**Kick-off: double-inlet fan rotor, delivered on its shipping stand**

Our fan customers need a replaceable rotating assembly for double-inlet centrifugal fans handling dusty combustion air: wheel, shaft and flexible motor coupling. It travels on a stand, then a crane lowers it into the fan. We expect to build 40 a year.

**Duty**
- At least 30 m³/s at 5.5 kPa rise, referred to air at 1.2 kg/m³. Gas reaches 80 °C.
- The motor gives 250 kW at 1,480 rpm. The drive must carry 1.5 times rated torque.
- Resonances of shaft and wheel at least 1.25 times running speed. Wheel stress at most two-thirds of yield.
- Balance grade G2.5.
- Two years between wheel repairs. A worn wheel must come off without scrapping the shaft.

**What it fits**
- Casing: wheel up to 1,350 mm diameter. Two inlet cones, split so that they go in after the rotor, 750 mm outside at the lips, lips 660 mm apart. Radial running gap 3 to 8 mm.
- Two split sleeve bearings, 140 mm bore (h6 journals) and 125 mm wide, centres 2,450 mm apart. The drive-end bearing locates the shaft. Housing seals run on 160 mm; the free-end housing is closed at its outer end.
- Motor shaft end 80 x 170 mm with a 22 mm key. The motor can be moved along its base.

**Transport and storage**
- Rotor and stand together at most 1,350 kg.
- Hold the rotor against 0.8 g along the shaft; stay upright at 0.5 g sideways.
- Wheel at least 10 mm clear of floor and stand.
- Six months' outdoor storage without rust on the bearing surfaces.

**Cost and works**
- Works cost aim: EUR 16,000 complete. One-off tooling: EUR 4,000.
- Our lathe takes 1,000 mm between centres; our grinder takes the whole rotor. Longer turning is bought out and counts against the cost.

**Design reasoning**

**What the duty asks of the wheel**

Rated torque is 250,000 W / 155 rad/s = 1,613 Nm, so the drive is sized for 2,420 Nm. Speed is fixed, so diameter sets pressure. A 1,200 mm wheel has a tip speed of 93 m/s. With two rows 218 mm wide, 30 m³/s leaves the rim at 18.3 m/s radially. With blades at 43 degrees and a slip factor of 0.88, the ideal rise is 1.2 × 93 × (0.88 × 93 − 18.3/tan 43°) = 6.9 kPa. That leaves room for losses above the 5.5 kPa needed. A 1,000 mm wheel gives 4.2 kPa before any loss. At the casing's limit of 1,350 mm the air alone would take about 281 kW, more than the motor has. I take 1,200 mm.

**Blades that live with dust**

Hollow aerofoil blades are more efficient, but dust wears through a thin skin and collects inside. They also need forming tools that 40 rotors a year don't repay. I use 18 solid backward-curved blades on each side of a 20 mm centre disc. All are laser-cut S355 plate, and the blades are rolled to one radius of 1,200 mm.

Centrifugal load bends each blade between disc and shroud. Treated as a 218 mm strip resting on both, a 16 mm blade sees about 185 MPa at the rim. Stress goes up as thickness goes down, so 10 mm would see about 295 MPa, over the limit of 237.

The leading edge is scalloped beside the disc, where dust strikes hardest. A 5 mm strip of 450 HB wear steel covers the track behind it on the pressure face. It starts 25 mm off the disc, leaving 13 mm of bare blade between the weld toes for crack tests.

**Shrouds and the running gap**

Each shroud is 8 mm S355, spun with a 160 mm flare. Its mandrel is the main form tool. An 8 mm strip rolled to a hoop makes the inlet ring. Its 760 mm bore clears the cone by 5 mm, and the rings measure 688 mm over their ends, so each overlaps its cone's lip by 14 mm. This gap is the wheel's only seal.

**A stiff shaft from short pieces**

Stiffness decides the shaft. A solid 160 mm shaft right through would have its first critical speed near 1,600 rpm, too close to 1,480. A tube of 232 mm with a 30 mm wall gives 48EI/L³ = 67 kN/mm. With about 840 kg acting at mid-span, that is about 2,700 rpm, treating the whole span as tube.

A solid middle would add about 220 kg and take the package to about 1,420 kg, over the limit. A one-piece forging is too long for our lathe, and bought-out turning works against the cost aim. So the shaft is a seamless S355 barrel, 1,680 mm long, with a solid S355 stub in each end. The longer stub is 980 mm and fits the lathe. Each plug runs 240 mm into the barrel with 0.1 mm interference and is then welded. A tapped vent lets air out during welding and is plugged afterwards.

The drive journal lies between thrust faces 125.4 mm apart. The free journal is 210 mm long for a 125 mm bearing, so the shaft can grow with heat. The opposed inlets balance the thrust.

**A wheel that comes off**

Welding the wheel to the shaft would be cheaper, but a worn wheel would scrap both. Instead a 550 x 40 mm S355 flange is welded round the barrel. The disc's 400 mm bore sits on the flange's spigot with 0.08 mm play, and 18 fitted M20 bolts on a 480 mm circle hold it.

Torque asks little of them: 1,613 / 0.24 / 18 = 373 N a bolt. The wide circle is there to stiffen the wheel against wobble. I estimate its lowest whirl at about 2,140 rpm, still to be tested.

**Coupling**

A gear coupling needs grease in a dusty place. I use pins and bushes: 16 polyurethane bushes on a 150 mm circle, each carrying 1,613 / 0.075 / 16 = 1,344 N, or 4 MPa over 14 x 24 mm. Eight of the same bushes would carry 8 MPa.

The load acts 16 mm from the fan half's face, so a pin's 10 mm shank sees 219 MPa in bending, and 330 MPa at 1.5 times torque. That calls for 42CrMo4. Both halves are turned from C45. The fan half is shrunk and keyed on; the motor half slides on the bushes and is fixed by a set screw over the motor's key.

**Carrying the rotor by its barrel**

Supporting the journals would load the finished bearing surfaces and need a base about 2.5 m long. The barrel has free length on both sides of the wheel, so two saddles stand 920 mm apart on a base of 1,220 x 850 mm. The wheel hangs between the rails, which keeps the axis at 615 mm. Rails, legs and braces are sawn S235 stock sections, welded.

Rubber-lined straps pull down with 4 kN a bolt. The pads then carry 11 + 16 = 27 kN, so holding 0.8 g (8.9 kN) needs a friction coefficient of 0.33 from the pads alone.

A strap's ear bends for good at about 5 kN, and a bent strap can let the rotor slide on the road. Bolted straight onto the ear, even an M10 would pull with about 26 kN at its full torque. So each M10 bolt clamps a sleeve of 16 x 2.5 mm S355 tube, which stands on the saddle and passes through the ear. Eleven disc springs round the sleeve press on the ear. The 34 mm sleeve leaves them 21 mm, where they push with 4 kN, however hard the bolt is tightened. An ear that sits 1 mm high adds 0.6 kN.

**Making the fits true**

Welding moves things, so no final fit is cut before the main welds, apart from the sockets and plugs. Journals, seal seats, coupling seat, flange face and spigot are ground in one holding after stress relief. The disc's seat and bore are ground in the finished wheel. Fitted bolts, nuts, washers, disc springs, key, set screw, vent plug, bushes and tape are bought to standard sizes.

**Order of assembly**

1. Weld the base, trestles and braces; paint them and glue in the pads.
2. Weld the flange to the barrel, bore and grind the sockets, then shrink and weld in the stubs. Stress relieve, grind and plug the vent.
3. Weld blades, shrouds and rings to the disc. Stress relieve, then add the wear strips, which that heat would soften.
4. Pass the wheel over the free end, ream the holes with the flange and bolt up through the eyes.
5. Fit the key and shrink on the fan half. Balance, weld on the weights and paint.
6. Fit pins, bushes and motor half. Wrap the journals in waxed tape.
7. Lower the rotor into the saddles, fit the straps, sleeves and springs, and tighten the bolts onto the sleeves.

**Check against the brief**

- Flow and pressure: to be tested; 6.9 kPa ideal.
- 1.5 times torque: to be tested, for the bushes' sake, which reach 6 MPa. The pins reach 330 MPa in bending; the nut's preload, the sharp root of the shank and fatigue must be added to that sum before release. The shaft key sees at most 160 MPa, which C45 carries with a yield of at least 275.
- Resonances: to be tested; estimates 2,700 and 2,140 rpm against 1,850.
- Wheel stress: to be tested; estimates are about 185 MPa in the blades and 175 in the shrouds, against 237.
- G2.5: to be tested. Each shroud's pair of 226 g weights corrects up to 250 kg mm.
- Two years between repairs: to be tested. Removable wheel: met, unbolted, its 400 mm bore passes over the 232 mm barrel.
- Casing and cones: met, 1,200 mm wheel (limit 1,350) and 5 mm gap (3 to 8).
- Gas at 80 °C: met for growth. From 20 °C the shaft lengthens by about 1.8 mm, and the free journal has 42 mm to spare on each side.
- Bearings, seals and motor shaft: met, with 140 mm journals at 2,450 mm centres, 160 mm seal seats and an 80 mm bore with a 22 mm keyway. The motor half covers 140 mm of the 170 mm shaft end.
- Mass: met, about 1,200 kg of the 1,350 allowed.
- Crane: a sling fits round the barrel outside each saddle, where 360 mm is free. The lifting gear is still to be specified.
- 0.8 g along the shaft: to be tested.
- 0.5 g sideways: met. It tips at 425/590 = 0.7 g, so it must still be lashed on the road.
- Clearance: met, 15 mm to the floor and 53 mm to the rails, where 10 is asked.
- Outdoor storage: to be tested.
- Lathe: met, 980 mm for the longer stub against 1,000. The barrel is bored in a jig and ground outside, not turned.
- Cost and tooling: not costed. The built-up shaft, plate blades, stock sections and single mandrel serve them, but parts, hours and tools must be priced against EUR 16,000 and EUR 4,000.

Two more points stay open. The motor half has only 3 mm of rim outside its bush holes; its strength must be worked out, and the flange widened if it falls short. And the short, stiff bushes make alignment matter: I estimate that 0.15 mm of offset adds about 2 kN to the drive bearing's 5.8 kN. An alignment limit that bearing and pins can bear must be set before the first delivery.

design.py (build123d, millimetres) builds the pieces and their assembly, and ends with product, the parts list, where each made piece names the folder of its shop programs.

FILE: design.py
"""Double-inlet centrifugal fan rotor, strapped to its shipping stand."""

from itertools import pairwise
from math import cos, radians, sin, tan

from build123d import *


AXIS_Z = 615
RPM, BALANCE_GRADE = 1480, 2.5
S235, S355, C45, WEAR_STEEL = "mild steel S235", "structural steel S355", "steel C45", "wear steel 450 HB"
PIN_STEEL, RUBBER = "alloy steel 42CrMo4", "rubber EPDM"

# Wheel
WHEEL_R = 600
DISC_T = 20
ROW_W = 218  # clear width of one blade row at the rim
SHROUD_T = 8
FLARE_START, FLARE_R = 525, 160  # the shroud's gas side is flat outside FLARE_START
RING_R, RING_W, RING_END = 388, 40, 344
RING_T = 8  # the 760 bore clears a 750 inlet cone by 5
FIT_UP = 0.2  # gap a side for fitting welded pieces together
TRUING = 0.5  # ground off each fitting face of wheel and shaft after welding
BLADES, BLADE_T, FIRST_BLADE = 18, 16, 2
BLADE_R, EXIT_ANGLE = 1200, 43  # backward curved; radius of the pressure face
BLADE_L, BLADE_W = 300, 280  # far corner of the leading edge, before the flare trims it
ROOT_L, HORN_W = 305, 16  # length at the disc
SCALLOP, SCALLOP_R = (200, 58), 35  # corner of the dust notch in the leading edge
ROOT_WELD, SHROUD_WELD, STRIP_WELD, HUB_WELD = 8, 6, 4, 8  # legs of the fillets, on both sides
STRIP_L, STRIP_W, STRIP_T, STRIP_LAND = 185, 35, 5, 10  # wear strip beside the disc
TOE_GAP = 13  # bare blade between the root's weld and the strip's, open to crack tests
# Each shroud has two weights, drawn opposite, where they cancel; balancing swings them together before they are welded
WEIGHT_L, WEIGHT_W, WEIGHT_R = 80, 45, 560  # a pair corrects 0 to 250 kg mm

# Shaft; an END is measured from the middle of the wheel.
BARREL_D, BARREL_END = 232, 840
STEP_D, STEP_END = 188, 1015
SEAL_D, SEAL_END = 160, 1120
BARREL_WALL, PLUG_L, WELD_BEVEL = 30, 240, 12  # each stub's first step runs on into the barrel
PLUG_SHRINK, SEAT_SHRINK = 0.1, 0.08  # interference between ground faces
SOCKET_POINT = STEP_D / 2 / tan(radians(118 / 2))
PLUG_D, PLUG_START = STEP_D + PLUG_SHRINK, BARREL_END - PLUG_L
VENT_AT, VENT_DRILL, VENT_TAPPED = 600, 7, 12  # from the barrel's free end; open in welding, then plugged
VENT_M, VENT_PITCH, VENT_PLUG_L, SUNK = 8, 1, 8, 1  # DIN 906 plug
JOURNAL_D, FREE_END = 140, 1330  # h6, for split sleeve bearings 140 x 125 (DIN 31690 size 14)
LOCATING_START, LOCATING_L = 1162, 125.4  # the drive bearing lies between two thrust faces
COLLAR_END = 1360
NECK_D, NECK_END = 100, 1440
SEAT_D, SEAT_L = 75, 140  # DIN 748 shaft end 75 x 140, left large for the shrink fit
SEAT_END = NECK_END + SEAT_L
EDGE, SHOULDER_R = 1, 5
FIT_R, MOUTH = 2, 2.5  # radius at the root of a fit, and the chamfer that clears it
CENTRE_DEPTH, PIN_CENTRE = 16, 3  # 60 degree centre holes in stubs and coupling pins
KEY_W, KEY_H, KEY_L = 20, 12, 110  # DIN 6885 A
KEYSEAT_DEPTH = 7.5
KEY_AT, KEY_FLOOR = NECK_END + SEAT_L / 2, SEAT_D / 2 - KEYSEAT_DEPTH
# Steps: diameter, END, and the radius at the root of the shoulder there
FREE_STEPS = [(PLUG_D, STEP_END, SHOULDER_R), (SEAL_D, SEAL_END, FIT_R), (JOURNAL_D, FREE_END, 0)]
DRIVE_STEPS = [FREE_STEPS[0], (SEAL_D, LOCATING_START, FIT_R), (JOURNAL_D, LOCATING_START + LOCATING_L, FIT_R),
               (SEAL_D, COLLAR_END, SHOULDER_R), (NECK_D, NECK_END, FIT_R), (SEAT_D + SEAT_SHRINK, SEAT_END, 0)]

# Hub flange; its wide bolt circle keeps the wheel's wobble resonance 40% over running speed
HUB_D, HUB_T = 550, 40
SPIGOT_D, SPIGOT_H, SPIGOT_PLAY = 400, 10, 0.08  # spigot and face are ground with the journals
HUB_STEPS = [(HUB_D, HUB_T, FIT_R), (SPIGOT_D - SPIGOT_PLAY, HUB_T + SPIGOT_H, 0)]
HUB_BOLTS, HUB_PCD, HUB_HOLE = 18, 480, 21
SKIM_D = HUB_D + 6  # the disc's seat, trued once the wheel is welded
CLAMP_HOLES, CLAMP_PCD, CLAMP_HOLE = 6, 340, 6.6  # hold the flange on the mill

# Flexible coupling: pins in the fan half drive barrel-shaped bushes that slide in the motor half
BOSS_D, BOSS_R, FLANGE_D = 120, 2, 180
PIN_FLANGE_T, BUSH_FLANGE_T, END_GAP = 18, 24, 4
PINS, PIN_PCD, PIN_FLATS, PIN_HEAD = 16, 150, 19, 6
PIN_D, PIN_M, PIN_PITCH, SHANK_L, PIN_THREAD = 14, 10, 1.5, 32, 18
BUSH_D, BUSH_L = 24, END_GAP + BUSH_FLANGE_T
BUSH_CROWN, BUSH_SQUEEZE, HOLE_EDGE = 1, 0.1, 0.5  # each a side
FAN_BORE = (SEAT_D, KEY_W, 4.9)  # diameter, and width and depth of the DIN 6885 keyway
MOTOR_BORE = (80, 22, 5.4)  # flush with the tip of an IEC 60072 shaft end 80 x 170 (frame 315)
SET_M, SET_PITCH, SET_L, SET_AT = 10, 1.5, 12, 60  # set screw on the motor's key

# Stand
BASE_L, BASE_W = 1220, 850  # it stays upright to 0.7 g sideways
RAIL_H, RAIL_W, RAIL_T = 80, 50, 6  # channel
END_T = 10  # end plates carry the rails' upper flanges under the braces
TIE_L = BASE_W - 2 * RAIL_W
TRESTLE_X, FOOT_Y = 460, 410
LEG_W, LEG_D, LEG_T = 50, 37, 4.5  # channel
LEG_RISE, LEG_LEAN = 400, 30
LEG_L = LEG_RISE / cos(radians(LEG_LEAN))
BRACE_W, BRACE_T, BRACE_L = 40, 8, 415
BRACE_X, BRACE_LEAN = 585, 17
SADDLE_T, SADDLE_LAP, SADDLE_WAIST, NOTCH_R = 40, 60, 240, 6
SADDLE_CLAMPS = [(x, -165) for x in (-130, 0, 130)]  # holes that hold the saddle on the mill
LUG_DROP, LUG_T, LUG_SPAN = 58, 20, 360
CRADLE_ARC, LIP_R = 100, 10  # the cradle opens in two slopes that are rounded onto the lugs
STRAP_T, STRAP_BEND, STRAP_PITCH, STRAP_HOLE = 8, 8, 300, 17.5
TAKE_UP = 5  # gap under the ears, so that the springs press the strap onto the barrel, with 4 kN each
EAR_DROP = LUG_DROP - TAKE_UP
PAD_T, PAD_SPAN = 3, 240  # the pad runs over both lips
LINER_T, LINER_W, LINER_ARC, SQUEEZE = 2, 38, 140, 0.3
CRADLE_R, STRAP_R = BARREL_D / 2 + PAD_T, BARREL_D / 2 + LINER_T - SQUEEZE

# Journal wraps: (diameter, END) at the edge of each turn; the turns are drawn as rings
FREE_LAPS = [(152, SEAL_END), (146, 1195), (156, 1280), (146, 1328), (110, 1342)]
DRIVE_LAPS = [(162, SEAL_END), (158, 1195), (162, 1270), (166, 1322), (178, 1368), (118, 1372), (104, 1410)]
LAP_STEP, LAP_BULGE = 3, 2

# Fasteners by thread: across flats, head height, nut height, height with insert
HEX = {10: (16, 6.4, 8.4, 11.4), 20: (30, 12.5, 18, 24)}
WASHER = {10: (10.5, 20), 20: (21, 37)}
WASHER_T = {10: 2, 20: 3}
DISC_M, DISC_PITCH, DISC_BOLT_L, DISC_THREAD = 20, 2.5, 90, 30.5  # DIN 609 fitted bolts
STRAP_M, STRAP_BOLT_L = 10, 70
# Each strap bolt clamps a sleeve onto the lug; the sleeve's length sets the springs' push on the ear
SLEEVE_D, SLEEVE_BORE, SLEEVE_L = 16, 11, 34
SPRINGS, SPRING_D, SPRING_BORE, SPRING_T = 11, 31.5, 16.3, 1.75  # stacked in series, outer edge on the ear
SPRING_H = SLEEVE_L - TAKE_UP - STRAP_T  # 4 kN at this height

# A blade's own frame in the wheel: x from the tip inward, y away from the disc
EXIT = radians(EXIT_ANGLE)
BLADE_TIP = Plane((WHEEL_R, 0, 0), x_dir=(-sin(EXIT), -cos(EXIT), 0), z_dir=(-cos(EXIT), sin(EXIT), 0))
WHEEL_CENTRE = BLADE_TIP.to_local_coords(Vector())
VENT = Location((BARREL_D / 2, 0, VENT_AT), (0, 90, 0))
SET_SCREW = Location((BOSS_D / 2, 0, SET_AT), (0, 90, 0))
ON_BASE = (Align.CENTER, Align.CENTER, Align.MIN)


def tube(outside, bore, length):
    with BuildPart() as piece:
        with BuildSketch():
            Circle(outside / 2)
            Circle(bore / 2, mode=Mode.SUBTRACT)
        extrude(amount=length)
    return piece.part


def rim(piece, d, z):
    """The round edge of that diameter at that height."""
    return piece.edges().filter_by(GeomType.CIRCLE).sort_by_distance((0, d / 2, z))[0]


def corner(sketch, x, y):
    return sketch.vertices().sort_by_distance((x, y))[0]


def make_centre_disc():
    with BuildPart() as disc:
        add(tube(2 * WHEEL_R, SPIGOT_D, DISC_T))
        with Locations((0, 0, DISC_T)):
            Hole(SKIM_D / 2, TRUING)
        chamfer(rim(disc, SPIGOT_D, DISC_T - TRUING), MOUTH)
        with PolarLocations(HUB_PCD / 2, HUB_BOLTS):
            Hole(HUB_HOLE / 2)
    return disc.part


def blade_outline(hand):
    with BuildSketch() as outline:
        Polygon((0, 0), (ROOT_L, 0), (ROOT_L, HORN_W), SCALLOP, (BLADE_L, BLADE_W), (0, BLADE_W), align=None)
        fillet(corner(outline, *SCALLOP), SCALLOP_R)
        if hand < 0:
            mirror(about=Plane.XZ, mode=Mode.REPLACE)
    return outline.face()


def rolled_plate(outline, thickness):
    """The outline laid on the blade's curve; a positive thickness grows on the hollow side."""
    arc = Edge.make_circle(BLADE_R, Plane.XZ.shift_origin((0, 0, BLADE_R)), -95, -65)
    curve = Pos(Y=-WHEEL_R) * Face.extrude(arc, (0, 2 * WHEEL_R, 0))
    with BuildPart() as plate:
        thicken(outline.project_to_shape(curve, (0, 0, 1))[0], thickness, normal_override=(0, 0, 1))
    return plate.part


def blade(hand):
    """Its outer edge is trimmed to the shroud's flare through the whole thickness."""
    with BuildPart() as plate:
        add(rolled_plate(blade_outline(hand), BLADE_T))
        with BuildSketch(Plane(WHEEL_CENTRE, x_dir=(1, 0, 0), z_dir=(0, 0, hand))):
            with BuildLine():
                flare = JernArc((FLARE_START - FIT_UP, ROW_W), (-1, 0), FLARE_R, -90)
                Polyline(flare @ 1, (2 * WHEEL_R, ROW_W + FLARE_R), (2 * WHEEL_R, ROW_W), flare @ 0)
            make_face()
        revolve(axis=Axis(WHEEL_CENTRE, (0, 1, 0)), mode=Mode.SUBTRACT)
    return plate.part


def make_right_blade():
    return blade(1)


def make_left_blade():
    return blade(-1)


def strip_outline():
    with BuildSketch() as outline:
        with Locations((STRIP_LAND + STRIP_L / 2, 0)):
            Rectangle(STRIP_L, STRIP_W)
    return outline.face()


def make_wear_strip():
    return rolled_plate(strip_outline(), -STRIP_T)


def make_shroud():
    with BuildPart() as shroud:
        with BuildSketch(Plane.XZ):
            with BuildLine():
                rim = Line((WHEEL_R, 0), (FLARE_START, 0))
                JernArc(rim @ 1, rim % 1, FLARE_R, -90)
                offset(amount=SHROUD_T, side=Side.RIGHT)
            make_face()
        revolve(axis=Axis.Z)
        Hole(RING_R + FIT_UP)
    return shroud.part


def make_inlet_ring():
    return tube(2 * RING_R, 2 * (RING_R - RING_T), RING_W)


def make_balance_weight():
    with BuildPart() as weight:
        Box(WEIGHT_L, WEIGHT_W, SHROUD_T, align=ON_BASE)
    return weight.part


def make_barrel():
    with BuildPart() as barrel:
        add(tube(BARREL_D, BARREL_D - 2 * BARREL_WALL, 2 * BARREL_END))
        with Locations(*barrel.faces().filter_by(Plane.XY)):
            CounterSinkHole(STEP_D / 2, STEP_D / 2 + WELD_BEVEL, PLUG_L, 90)
            with Locations(Pos(Z=-PLUG_L) * Rot(X=180)):
                Cone(STEP_D / 2, 0, SOCKET_POINT, align=ON_BASE, mode=Mode.SUBTRACT)
        with Locations(VENT):
            CounterBoreHole(VENT_DRILL / 2, VENT_M / 2, VENT_TAPPED, BARREL_D / 2)
    return barrel.part


def socket_screw(d, length):
    with BuildPart() as screw:
        with BuildSketch():
            Circle(d / 2)
        extrude(amount=-length)
        with BuildSketch():
            RegularPolygon(d / 4, 6, major_radius=False)
        extrude(amount=-d / 2, mode=Mode.SUBTRACT)
    return screw.part


def make_vent_plug():
    # Its taper thread, which locks and seals it, is drawn parallel
    return socket_screw(VENT_M, VENT_PLUG_L)


def make_set_screw():
    return socket_screw(SET_M, SET_L)


def make_hub_flange():
    with BuildPart() as hub:
        for d, height, _ in HUB_STEPS:
            Cylinder(d / 2, height, align=ON_BASE)
        chamfer(rim(hub, SPIGOT_D, HUB_T + SPIGOT_H), EDGE)
        fillet(rim(hub, SPIGOT_D, HUB_T), FIT_R)
        Hole(BARREL_D / 2 + FIT_UP)
        with PolarLocations(HUB_PCD / 2, HUB_BOLTS):
            Hole(HUB_HOLE / 2)
        with PolarLocations(CLAMP_PCD / 2, CLAMP_HOLES):
            Hole(CLAMP_HOLE / 2)
    return hub.part


def stub_outline(steps):
    with BuildSketch() as outline:
        for (_, start, _), (d, end, _) in pairwise([(0, PLUG_START, 0), *steps]):
            with Locations((0, start)):
                Rectangle(d / 2, end - start, align=Align.MIN)
        chamfer([corner(outline, PLUG_D / 2, PLUG_START), corner(outline, d / 2, end)], EDGE)
        for (d, end, radius), (following, *_) in pairwise(steps):
            chamfer(corner(outline, max(d, following) / 2, end), EDGE)
            fillet(corner(outline, min(d, following) / 2, end), radius)
    return outline.face()


def stub(steps):
    with BuildPart() as piece:
        revolve(Plane.XZ * stub_outline(steps), Axis.Z)
        with Locations(Pos(Z=PLUG_START), Pos(Z=steps[-1][1]) * Rot(X=180)):
            Cone(CENTRE_DEPTH * tan(radians(30)), 0, CENTRE_DEPTH, align=ON_BASE, mode=Mode.SUBTRACT)
    return piece.part


def make_free_stub():
    return stub(FREE_STEPS)


def make_drive_stub():
    with BuildPart() as piece:
        add(stub(DRIVE_STEPS))
        with BuildSketch(Plane.YZ.offset(KEY_FLOOR)):
            with Locations((0, KEY_AT)):
                SlotOverall(KEY_L, KEY_W, rotation=90)
        extrude(amount=KEY_H, mode=Mode.SUBTRACT)
    return piece.part


def make_key():
    with BuildPart() as key:
        with BuildSketch(Plane.YZ):
            SlotOverall(KEY_L, KEY_W, rotation=90)
        extrude(amount=KEY_H)
    return key.part


def coupling_half(flange_t, hole, bore, key_w, keyway_depth):
    """Boss from z = 0, inner face at z = SEAT_L."""
    with BuildPart() as half:
        Cylinder(BOSS_D / 2, SEAT_L, align=ON_BASE)
        with Locations((0, 0, SEAT_L - flange_t)):
            Cylinder(FLANGE_D / 2, flange_t, align=ON_BASE)
        fillet(rim(half, BOSS_D, SEAT_L - flange_t), BOSS_R)
        chamfer([rim(half, BOSS_D, 0), rim(half, FLANGE_D, SEAT_L - flange_t), rim(half, FLANGE_D, SEAT_L)], EDGE)
        Hole(bore / 2)
        chamfer(rim(half, bore, 0), MOUTH)
        Box(bore / 2 + keyway_depth, key_w, SEAT_L, align=(Align.MIN, Align.CENTER, Align.MIN), mode=Mode.SUBTRACT)
        with Locations((0, 0, SEAT_L)), PolarLocations(PIN_PCD / 2, PINS):
            CounterSinkHole(hole / 2, hole / 2 + HOLE_EDGE, flange_t, 90)
    return half.part


def make_fan_coupling():
    return coupling_half(PIN_FLANGE_T, PIN_M, *FAN_BORE)


def make_motor_coupling():
    with BuildPart() as half:
        add(coupling_half(BUSH_FLANGE_T, BUSH_D, *MOTOR_BORE))
        with Locations(SET_SCREW):
            Hole(SET_M / 2, BOSS_D / 2)
    return half.part


def make_coupling_pin():
    """Its shoulder, at z = 0, is pulled against the fan half."""
    with BuildPart() as pin:
        with Locations((0, 0, -SHANK_L)):
            Cylinder(PIN_M / 2, SHANK_L, align=ON_BASE)
            Cone(PIN_CENTRE * tan(radians(30)), 0, PIN_CENTRE, align=ON_BASE, mode=Mode.SUBTRACT)
        Cylinder(PIN_D / 2, BUSH_L, align=ON_BASE)
        with BuildSketch(Plane.XY.offset(BUSH_L)):
            RegularPolygon(PIN_FLATS / 2, 6, major_radius=False)
        extrude(amount=PIN_HEAD)
        chamfer(rim(pin, PIN_M, -SHANK_L), EDGE)
    return pin.part


def make_coupling_bush():
    end_r = BUSH_D / 2 + BUSH_SQUEEZE - BUSH_CROWN
    with BuildPart() as bush:
        with BuildSketch(Plane.XZ):
            with BuildLine():
                crown = SagittaArc((end_r, 0), (end_r, BUSH_L), -BUSH_CROWN)
                Polyline(crown @ 0, (PIN_D / 2, 0), (PIN_D / 2, BUSH_L), crown @ 1)
            make_face()
        revolve(axis=Axis.Z)
    return bush.part


def wrap(laps, steps):
    edges, shaft = [Vector(d / 2, z) for d, z in laps], stub_outline(steps)
    with BuildPart() as tape:
        with BuildSketch(Plane.XZ):
            with BuildLine():
                for start, end in pairwise(edges):
                    overlap = Line(start, start + (LAP_STEP, 0))
                    SagittaArc(overlap @ 1, end, -LAP_BULGE)
                Polyline(edges[0], (0, SEAL_END), (0, edges[-1].Y), edges[-1])
            make_face()
            add(shaft, mode=Mode.SUBTRACT)
        revolve(axis=Axis.Z)
    return tape.part


def make_free_wrap():
    return wrap(FREE_LAPS, FREE_STEPS)


def make_drive_wrap():
    return wrap(DRIVE_LAPS, DRIVE_STEPS)


def channel(back, flange, wall, length):
    with BuildPart() as bar:
        with BuildSketch():
            Rectangle(back, flange, align=(Align.CENTER, Align.MIN))
            with Locations((0, wall)):
                Rectangle(back - 2 * wall, flange, align=(Align.CENTER, Align.MIN), mode=Mode.SUBTRACT)
        extrude(amount=length / 2, both=True)
    return bar.part


def make_rail():
    return channel(RAIL_H, RAIL_W, RAIL_T, BASE_L - 2 * END_T)


def make_end_plate():
    with BuildPart() as plate:
        Box(END_T, RAIL_W, RAIL_H, align=ON_BASE)
    return plate.part


def make_cross_member():
    return channel(RAIL_H, RAIL_W, RAIL_T, TIE_L)


def make_leg():
    with BuildPart() as leg:
        add(channel(LEG_W, LEG_D, LEG_T, 3 * LEG_L))
        split(bisect_by=Plane(Rot(X=LEG_LEAN)), keep=Keep.TOP)
        split(bisect_by=Plane(Pos(Z=LEG_L) * Rot(X=LEG_LEAN)), keep=Keep.BOTTOM)
    return leg.part


def make_brace():
    """Both ends lie level, so that it serves the other hand when turned end for end."""
    level = Rot(Y=BRACE_LEAN) * Rot(X=LEG_LEAN)
    with BuildPart() as brace:
        Box(BRACE_W, BRACE_T, 3 * BRACE_L)
        split(bisect_by=Plane(level), keep=Keep.TOP)
        split(bisect_by=Plane(Pos(Z=BRACE_L) * level), keep=Keep.BOTTOM)
    return brace.part


def cradle_line(span):
    """The saddle's top about the shaft's axis, from the left lug to the right one."""
    half = radians(CRADLE_ARC / 2)
    lip = (CRADLE_R - LUG_DROP * cos(half)) / sin(half)
    with BuildLine() as line:
        bed = CenterArc((0, 0), CRADLE_R, -90 - CRADLE_ARC / 2, CRADLE_ARC)
        FilletPolyline((-span / 2, -LUG_DROP), (-lip, -LUG_DROP), bed @ 0, radius=LIP_R)
        FilletPolyline(bed @ 1, (lip, -LUG_DROP), (span / 2, -LUG_DROP), radius=LIP_R)
    return Wire(line.edges().sort_by(Axis.X))


def cradle_layer(span, thickness):
    return Face(cradle_line(span).offset_2d(thickness, side=Side.LEFT))


def saddle_outline():
    """Cradle and lugs, notches for the nuts, and ends inside the legs."""
    slope, cradle = tan(radians(LEG_LEAN)), cradle_line(LUG_SPAN)
    top = RAIL_H + LEG_RISE - AXIS_Z
    reach = FOOT_Y - LEG_RISE * slope - LEG_T / cos(radians(LEG_LEAN))
    notch = [(SADDLE_WAIST / 2, -LUG_DROP - LUG_T), (SADDLE_WAIST / 2, top)]
    with BuildSketch() as outline:
        with BuildLine():
            Polyline((LUG_SPAN / 2, -LUG_DROP), (LUG_SPAN / 2, -LUG_DROP - LUG_T), *notch,
                     (reach, top), (reach + SADDLE_LAP * slope, top - SADDLE_LAP), (0, top - SADDLE_LAP))
            mirror(about=Plane.YZ)
            add(cradle)
        make_face()
        fillet([corner(outline, side * x, y) for x, y in notch for side in (1, -1)], NOTCH_R)
    return outline.face()


def make_saddle():
    with BuildPart() as saddle:
        extrude(saddle_outline(), SADDLE_T / 2, both=True)
        with Locations(Plane.XZ), GridLocations(STRAP_PITCH, 0, 2, 1):
            Hole(SLEEVE_BORE / 2, LUG_DROP + LUG_T)
        with Locations(*SADDLE_CLAMPS):
            Hole(CLAMP_HOLE / 2)
    return saddle.part


def make_strap():
    with BuildPart() as strap:
        with BuildSketch():
            with BuildLine():
                for side in (1, -1):
                    FilletPolyline((side * LUG_SPAN / 2, -EAR_DROP), (side * STRAP_R, -EAR_DROP),
                                   (side * STRAP_R, 0), radius=STRAP_BEND + STRAP_T)
                CenterArc((0, 0), STRAP_R, 0, 180)
                offset(amount=STRAP_T, side=Side.RIGHT)
            make_face()
        extrude(amount=SADDLE_T / 2, both=True)
        with Locations(Plane.XZ), GridLocations(STRAP_PITCH, 0, 2, 1):
            Hole(STRAP_HOLE / 2)
    return strap.part


def make_saddle_pad():
    with BuildPart() as pad:
        extrude(cradle_layer(PAD_SPAN, PAD_T), SADDLE_T / 2, both=True)
    return pad.part

def make_strap_liner():
    with BuildPart() as liner:
        with BuildSketch(Plane.XZ):
            with Locations((STRAP_R - LINER_T / 2, 0)):
                Rectangle(LINER_T, LINER_W)
        revolve(axis=Axis.Z, revolution_arc=LINER_ARC)
    return liner.part


def make_strap_sleeve():
    return tube(SLEEVE_D, SLEEVE_BORE, SLEEVE_L)


def make_strap_spring():
    """The discs are almost flat under their load, and the stack is drawn as one tube."""
    return tube(SPRING_D, SPRING_BORE, SPRING_H)


def make_bolt(d, length):
    flats, head, *_ = HEX[d]
    with BuildPart() as bolt:
        with BuildSketch():
            RegularPolygon(flats / 2, 6, major_radius=False)
        extrude(amount=head)
        with BuildSketch():
            Circle(d / 2)
        extrude(amount=-length)
    return bolt.part


def make_disc_bolt():
    with BuildPart() as bolt:
        add(make_bolt(DISC_M, DISC_BOLT_L))
        with BuildSketch():
            Circle(HUB_HOLE / 2)
        extrude(amount=DISC_THREAD - DISC_BOLT_L)
    return bolt.part

def make_nut(d):
    flats, _, height, with_insert = HEX[d]
    with BuildPart() as nut:
        with BuildSketch():
            RegularPolygon(flats / 2, 6, major_radius=False)
        extrude(amount=height)
        Cylinder(0.45 * flats, with_insert, align=ON_BASE)
        Hole(d / 2)
    return nut.part


def make_washer(d):
    bore, outside = WASHER[d]
    return tube(outside, bore, WASHER_T[d])


def thread(d, pitch, length, threaded):
    """On the tip of a shank that points to -z."""
    return [{"male": True, "d": d, "pitch": pitch, "from": [0, 0, threaded - length], "to": [0, 0, -length]}]


def copies(name, last, first=1):
    return [f"{name}-{k}" for k in range(first, last + 1)]


def put(names, way, travel):
    return {"put": names, "from": way, "travel": travel}


if __name__ == "__main__":
    drive = Plane((0, 0, AXIS_Z), x_dir=(0, 0, 1), z_dir=(1, 0, 0)).location  # z toward the coupling
    free = drive * Rot(X=180)
    tips = [drive * Rot(Z=FIRST_BLADE + 360 * k / BLADES) * BLADE_TIP.location for k in range(BLADES)]
    hub_holes = [drive * spot for spot in PolarLocations(HUB_PCD / 2, HUB_BOLTS)]
    pin_holes = [drive * Pos(Z=SEAT_END) * spot for spot in PolarLocations(PIN_PCD / 2, PINS)]
    motor_half = drive * Pos(Z=SEAT_END + END_GAP + SEAT_L) * Rot(180, 0, 90)
    halves = [Rot(Z=0), Rot(Z=180)]
    slopes = [half * Location((0, -FOOT_Y, RAIL_H), (-LEG_LEAN, 0, 0)) for half in halves]
    trestles = [Pos(x, 0, AXIS_Z) * Plane.YZ.location for x in (TRESTLE_X, -TRESTLE_X)]
    ears = [Pos(Z=AXIS_Z) * spot for spot in GridLocations(2 * TRESTLE_X, STRAP_PITCH, 2, 2)]
    sleeve_tops = [ear * Pos(Z=SLEEVE_L - LUG_DROP) for ear in ears]
    rail_ends = GridLocations(BASE_L - END_T, BASE_W - RAIL_W, 2, 2)
    tie_at = Location((TRESTLE_X - RAIL_W / 2, 0, RAIL_H / 2), (90, 0, -90))
    on_leg = Pos(0, -BRACE_T / 2, -BRACE_T / 2 * tan(radians(LEG_LEAN)))
    brace_feet = [on_leg * Pos(X=BRACE_X) * Rot(Y=-BRACE_LEAN),
                  on_leg * Pos(X=-BRACE_X) * Rot(Y=BRACE_LEAN) * Pos(Z=BRACE_L) * Rot(X=180)]
    disc_face = DISC_T / 2
    hub_back = disc_face - TRUING + HUB_T
    strip_at = disc_face + ROOT_WELD + TOE_GAP + STRIP_WELD + STRIP_W / 2
    weight_at = Pos(0, WEIGHT_R, disc_face + ROW_W + SHROUD_T)
    weights = [side * half * weight_at for side in (drive, free) for half in halves]
    right_blade, left_blade, wear_strip = make_right_blade(), make_left_blade(), make_wear_strip()

    assembly = Compound(children=[
        *[half * Location((0, TIE_L / 2, RAIL_H / 2), (0, 90, 0)) * make_rail() for half in halves],  # Rail
        *[place * make_end_plate() for place in rail_ends],  # End plate
        *[half * tie_at * make_cross_member() for half in halves],  # Cross member
        *[slope * Pos(X=x) * make_leg() for slope in slopes for x in (TRESTLE_X, -TRESTLE_X)],  # Leg
        *[slope * foot * make_brace() for slope in slopes for foot in brace_feet],  # Brace
        *[place * make_saddle() for place in trestles],  # Saddle
        *[place * make_saddle_pad() for place in trestles],  # Saddle pad
        *[place * make_strap() for place in trestles],  # Strap
        *[place * Rot(Z=90 - LINER_ARC / 2) * make_strap_liner() for place in trestles],  # Strap liner
        *[ear * Pos(Z=-LUG_DROP) * make_strap_sleeve() for ear in ears],  # Strap sleeve
        *[ear * Pos(Z=STRAP_T - EAR_DROP) * make_strap_spring() for ear in ears],  # Strap spring
        *[top * make_washer(STRAP_M) for top in sleeve_tops],  # Strap washer
        *[top * Pos(Z=WASHER_T[STRAP_M]) * make_bolt(STRAP_M, STRAP_BOLT_L) for top in sleeve_tops],  # Strap bolt
        *[ear * Pos(Z=-LUG_DROP - LUG_T) * Rot(X=180) * make_nut(STRAP_M) for ear in ears],  # Strap nut
        drive * Pos(Z=-BARREL_END) * make_barrel(),  # Barrel-1
        drive * Pos(Z=-BARREL_END) * VENT * Pos(Z=-SUNK) * make_vent_plug(),  # Vent plug-1
        drive * make_drive_stub(),  # Drive stub-1
        free * make_free_stub(),  # Free stub-1
        free * Pos(Z=-hub_back) * make_hub_flange(),  # Hub flange-1
        drive * Pos(Z=-disc_face) * make_centre_disc(),  # Centre disc-1
        *[tip * Pos(Y=disc_face) * right_blade for tip in tips],  # Right blade
        *[tip * Pos(Y=-disc_face) * left_blade for tip in tips],  # Left blade
        *[tip * Pos(Y=y) * wear_strip for y in (strip_at, -strip_at) for tip in tips],  # Wear strip
        *[side * Pos(Z=disc_face + ROW_W) * make_shroud() for side in (drive, free)],  # Shroud
        *[side * Pos(Z=RING_END - RING_W) * make_inlet_ring() for side in (drive, free)],  # Inlet ring
        *[place * make_balance_weight() for place in weights],  # Balance weight
        *[hole * Pos(Z=-disc_face) * Rot(X=180) * make_disc_bolt() for hole in hub_holes],  # Disc bolt
        *[hole * Pos(Z=hub_back) * make_washer(DISC_M) for hole in hub_holes],  # Disc washer
        *[hole * Pos(Z=hub_back + WASHER_T[DISC_M]) * make_nut(DISC_M) for hole in hub_holes],  # Disc nut
        drive * Pos(KEY_FLOOR, 0, KEY_AT) * make_key(),  # Key-1
        drive * Pos(Z=NECK_END) * make_fan_coupling(),  # Fan coupling-1
        motor_half * make_motor_coupling(),  # Motor coupling-1
        motor_half * SET_SCREW * Pos(Z=-SUNK) * make_set_screw(),  # Set screw-1
        *[hole * make_coupling_pin() for hole in pin_holes],  # Coupling pin
        *[hole * make_coupling_bush() for hole in pin_holes],  # Coupling bush
        *[hole * Pos(Z=-PIN_FLANGE_T) * Rot(X=180) * make_nut(PIN_M) for hole in pin_holes],  # Coupling nut
        drive * make_drive_wrap(),  # Drive wrap-1
        free * make_free_wrap(),  # Free wrap-1
    ])

    RIGHT, LEFT, UP, DOWN, FRONT, BACK = [1, 0, 0], [-1, 0, 0], [0, 0, 1], [0, 0, -1], [0, -1, 0], [0, 1, 0]
    # Fasteners are bought bare and painted in place; cut edges are dressed for paint but drawn sharp
    RED = "#e02c1a paint"
    TAPE = {"bought": "waxed anti-rust cloth tape, 100 wide", "material": "fabric", "finish": "#a8a47e fabric"}
    painted = {
        "Rail": S235, "End plate": S235, "Cross member": S235, "Leg": S235, "Brace": S235, "Saddle": S235,
        "Strap": S355, "Barrel": S355, "Drive stub": S355, "Free stub": S355, "Hub flange": S355, "Centre disc": S355,
        "Right blade": S355, "Left blade": S355, "Wear strip": WEAR_STEEL, "Shroud": S355, "Inlet ring": S355,
        "Balance weight": S355, "Fan coupling": C45, "Motor coupling": C45,
    }
    rows = [copies("Right blade", BLADES), copies("Left blade", BLADES)]
    blades, strips = rows[0] + rows[1], copies("Wear strip", 2 * BLADES)
    disc_bolts, disc_washers, disc_nuts = (copies(f"Disc {kind}", HUB_BOLTS) for kind in ("bolt", "washer", "nut"))
    pins, bushes, pin_nuts = (copies(f"Coupling {kind}", PINS) for kind in ("pin", "bush", "nut"))
    corners = [(1, 2, 1), (2, 2, 2), (3, 1, 2), (4, 1, 1)]  # leg and brace, their rail, their saddle

    product = {
        "name": "Double-inlet fan rotor on its shipping stand",
        "yearly": 40,
        "part_of": "double-inlet centrifugal fan",
        "pieces": {
            **{name: {"folder": name.lower().replace(" ", "_"), "material": steel, "finish": RED}
               for name, steel in painted.items()},
            "Coupling pin": {"folder": "coupling_pin", "material": PIN_STEEL, "finish": RED,
                             "threads": thread(PIN_M, PIN_PITCH, SHANK_L, PIN_THREAD)},
            "Saddle pad": {"folder": "saddle_pad", "material": RUBBER, "finish": "black rubber"},
            "Strap liner": {"folder": "strap_liner", "material": RUBBER, "finish": "black rubber"},
            "Strap sleeve": {"folder": "strap_sleeve", "material": S355, "finish": "steel"},
            "Strap spring": {"bought": f"{SPRINGS} disc springs DIN 2093 A {SPRING_D}x{SPRING_BORE}x{SPRING_T}",
                             "material": "spring steel 51CrV4", "finish": RED},
            "Strap bolt": {"bought": f"ISO4017 M{STRAP_M}x{STRAP_BOLT_L}", "finish": RED},
            "Strap washer": {"bought": f"ISO7089 M{STRAP_M}", "finish": RED},
            "Strap nut": {"bought": f"ISO10511 M{STRAP_M}", "finish": RED},
            "Vent plug": {"bought": f"taper screw plug DIN 906 M{VENT_M}x{VENT_PITCH}",
                          "material": "free-cutting steel 11SMnPb30", "finish": RED,
                          "threads": thread(VENT_M, VENT_PITCH, VENT_PLUG_L, VENT_PLUG_L)},
            "Disc bolt": {"bought": f"fitted bolt DIN 609 M{DISC_M}x{DISC_BOLT_L} 8.8", "material": "bolt steel 23MnB4",
                          "finish": RED, "threads": thread(DISC_M, DISC_PITCH, DISC_BOLT_L, DISC_THREAD)},
            "Disc washer": {"bought": f"ISO7089 M{DISC_M}", "finish": RED},
            "Disc nut": {"bought": f"ISO10511 M{DISC_M}", "finish": RED},
            "Key": {"bought": f"parallel key DIN 6885 A {KEY_W}x{KEY_H}x{KEY_L}", "material": C45, "finish": "steel"},
            "Coupling bush": {"bought": f"pin coupling buffer {BUSH_D}x{PIN_D}x{BUSH_L}, polyurethane 85 Shore A",
                              "material": "TPU", "finish": "black rubber"},
            "Coupling nut": {"bought": f"ISO10511 M{PIN_M}", "finish": RED},
            "Set screw": {"bought": f"ISO4026 M{SET_M}x{SET_L}"},
            "Drive wrap": TAPE,
            "Free wrap": TAPE,
        },
        "bodies": {
            "stand": ["Rail-1"],
            "rotor": ["Barrel-1", "Drive stub-1", "Free stub-1", "Hub flange-1", "Centre disc-1", *blades, *strips,
                      *copies("Shroud", 2), *copies("Inlet ring", 2), *copies("Balance weight", 4),
                      *disc_bolts, *disc_washers, *disc_nuts, "Key-1", "Fan coupling-1", "Motor coupling-1",
                      *pins, *bushes, *pin_nuts, "Set screw-1", "Vent plug-1", "Drive wrap-1", "Free wrap-1"],
        },
        "joins": [
            # The welds are gas-shielded arc welds, mostly fillets; their beads aren't drawn
            *[[f"End plate-{k}", f"Rail-{1 + k % 2}", "weld"] for k in (1, 2, 3, 4)],
            *[[tie, rail, "weld"] for tie in copies("Cross member", 2) for rail in copies("Rail", 2)],
            *[[f"{bar}-{k}", f"Rail-{rail}", "weld"] for k, rail, _ in corners for bar in ("Leg", "Brace")],
            *[[f"Brace-{k}", f"Leg-{k}", "weld"] for k, _, _ in corners],
            *[[f"Saddle-{saddle}", f"Leg-{k}", "weld"] for k, _, saddle in corners],
            *[[f"Saddle pad-{k}", f"Saddle-{k}", "glue"] for k in (1, 2)],
            *[[f"Strap liner-{k}", f"Strap-{k}", "glue"] for k in (1, 2)],
            # These three are shrink fits, put together with the outer piece hot
            *[[piece, "Barrel-1", "press"] for piece in ("Drive stub-1", "Free stub-1")],
            ["Fan coupling-1", "Drive stub-1", "press"],
            *[[piece, "Barrel-1", "weld"] for piece in ("Hub flange-1", "Drive stub-1", "Free stub-1")],
            *[[name, "Centre disc-1", "weld"] for name in blades],
            *[[strip, name, "weld"] for strip, name in zip(strips, blades)],
            *[[shroud, name, "weld"] for shroud, row in zip(copies("Shroud", 2), rows) for name in row],
            *[[piece, f"Shroud-{k}", "weld"] for k in (1, 2)
              for piece in (f"Inlet ring-{k}", *copies("Balance weight", 2 * k, 2 * k - 1))],
            # The squeezed bushes carry the motor half until it goes onto its motor
            *[[bush, "Motor coupling-1", "press"] for bush in bushes],
            # The tape has no glue: it is wound tight and sticks by its own wax
            *[[f"{end} wrap-1", f"{end} stub-1", "glue"] for end in ("Drive", "Free")],
        ],
        # The straps hold the rotor still; it spins only unwrapped, off the stand, in the fan's bearings
        "joints": [{"name": "spin", "type": "hinge", "on": "stand", "moves": "rotor", "at": [0, 0, AXIS_Z],
                    "axis": LEFT, "hosted": True, "holds_by": ["Strap liner-1", "Barrel-1"]}],
        "order": [
            {"put": copies("Rail", 2)},
            put(copies("Cross member", 2) + copies("End plate", 4), UP, 100),
            *[{"group": f"trestle {k}", "steps": [
                {"put": [f"Saddle-{k}"]}, put([f"Leg-{k}"], FRONT, 100), put([f"Leg-{5 - k}"], BACK, 100),
            ]} for k in (1, 2)],
            put(["@trestle 1"], UP, 100),
            put(["@trestle 2"], UP, 100),
            put(copies("Brace", 2), FRONT, 100),
            put(copies("Brace", 4, 3), BACK, 100),
            put(copies("Saddle pad", 2), UP, 100),
            {"group": "wheel", "steps": [
                {"put": ["Centre disc-1"]},
                put(rows[0], RIGHT, 100),
                put(rows[1], LEFT, 100),
                *[put([f"{piece}-{k}"], way, 150)
                  for piece in ("Shroud", "Inlet ring") for k, way in ((1, RIGHT), (2, LEFT))],
                # The wheel is stress relieved here, before the strips that the heat would soften
                *[put(strips[k::BLADES], list((tip.position - drive.position) / WHEEL_R), 200)
                  for k, tip in enumerate(tips)],
            ]},
            {"group": "rotor", "steps": [
                {"put": ["Barrel-1"]},
                put(["Hub flange-1"], RIGHT, 900),
                # Both sockets are bored here, in line with the flange's spigot
                put(["Drive stub-1"], RIGHT, 300),
                put(["Free stub-1"], LEFT, 300),
                # The shaft is stress relieved here, and all its fits are ground in one holding
                put(["Vent plug-1"], UP, 30),
                put(["@wheel"], LEFT, 1700),
                # Disc and flange are reamed together; each lists its own holes
                put(disc_bolts, LEFT, 450),
                put(disc_washers, RIGHT, 350),
                put(disc_nuts, RIGHT, 350),
                put(["Key-1"], UP, 50),
                put(["Fan coupling-1"], RIGHT, 200),
                # The rotor is balanced here, and painted whole once the weights are on
                put(copies("Balance weight", 2), RIGHT, 150),
                put(copies("Balance weight", 4, 3), LEFT, 150),
                *[{"group": pin, "steps": [{"put": [pin]}, put([bush], LEFT, 70)]} for pin, bush in zip(pins, bushes)],
                *[put([f"@{pin}"], RIGHT, 50) for pin in pins],
                *[{"put": [nut], "path": [[-30, 0, 0], [0, hole.position.Y, hole.position.Z - AXIS_Z]]}
                  for nut, hole in zip(pin_nuts, pin_holes)],
                put(["Motor coupling-1"], RIGHT, 50),
                put(["Set screw-1"], BACK, 30),
                {"put": ["Drive wrap-1", "Free wrap-1"], "in_place": "wound"},
            ]},
            put(["@rotor"], UP, 700),
            *[{"group": f"strap {k}", "steps": [{"put": [f"Strap-{k}"]}, put([f"Strap liner-{k}"], DOWN, 200)]}
              for k in (1, 2)],
            put(["@strap 1"], UP, 200),
            put(["@strap 2"], UP, 200),
            put(copies("Strap sleeve", 4), UP, 50),
            put(copies("Strap spring", 4), UP, 50),
            put(copies("Strap washer", 4), UP, 50),
            put(copies("Strap bolt", 4), UP, 80),
            *[{"put": [nut], "path": [[0, 0, -30], [0, 2 * ear.position.Y, 0]]}
              for nut, ear in zip(copies("Strap nut", 4), ears)],
        ],
        "show": [{"move": {"spin": 90}, "seconds": 1.5}, {"move": {"spin": 720}, "seconds": 4.5, "steady": True}],
        "spec": {  # 30 cubic metres of air a second at 5.5 kPa, from a four-pole motor of 250 kW
            "size": [3070, 2 * WHEEL_R, AXIS_Z + WHEEL_R],
            "grams": 1200000,
            "loads": [{"joint": "spin", "newton_metres": 1620},
                      {"on": "Barrel-1", "newtons": 9000, "way": RIGHT}],  # a shunt of 0.8 g on the road
            "flows": [{"of": "air", "bar": 0.055, "bore": 60, "in": [side * (RING_END - RING_W), 0, AXIS_Z + 250],
                       "out": [side * ROW_W / 2, -90, AXIS_Z + WHEEL_R - 50]} for side in (1, -1)],
        },
    }
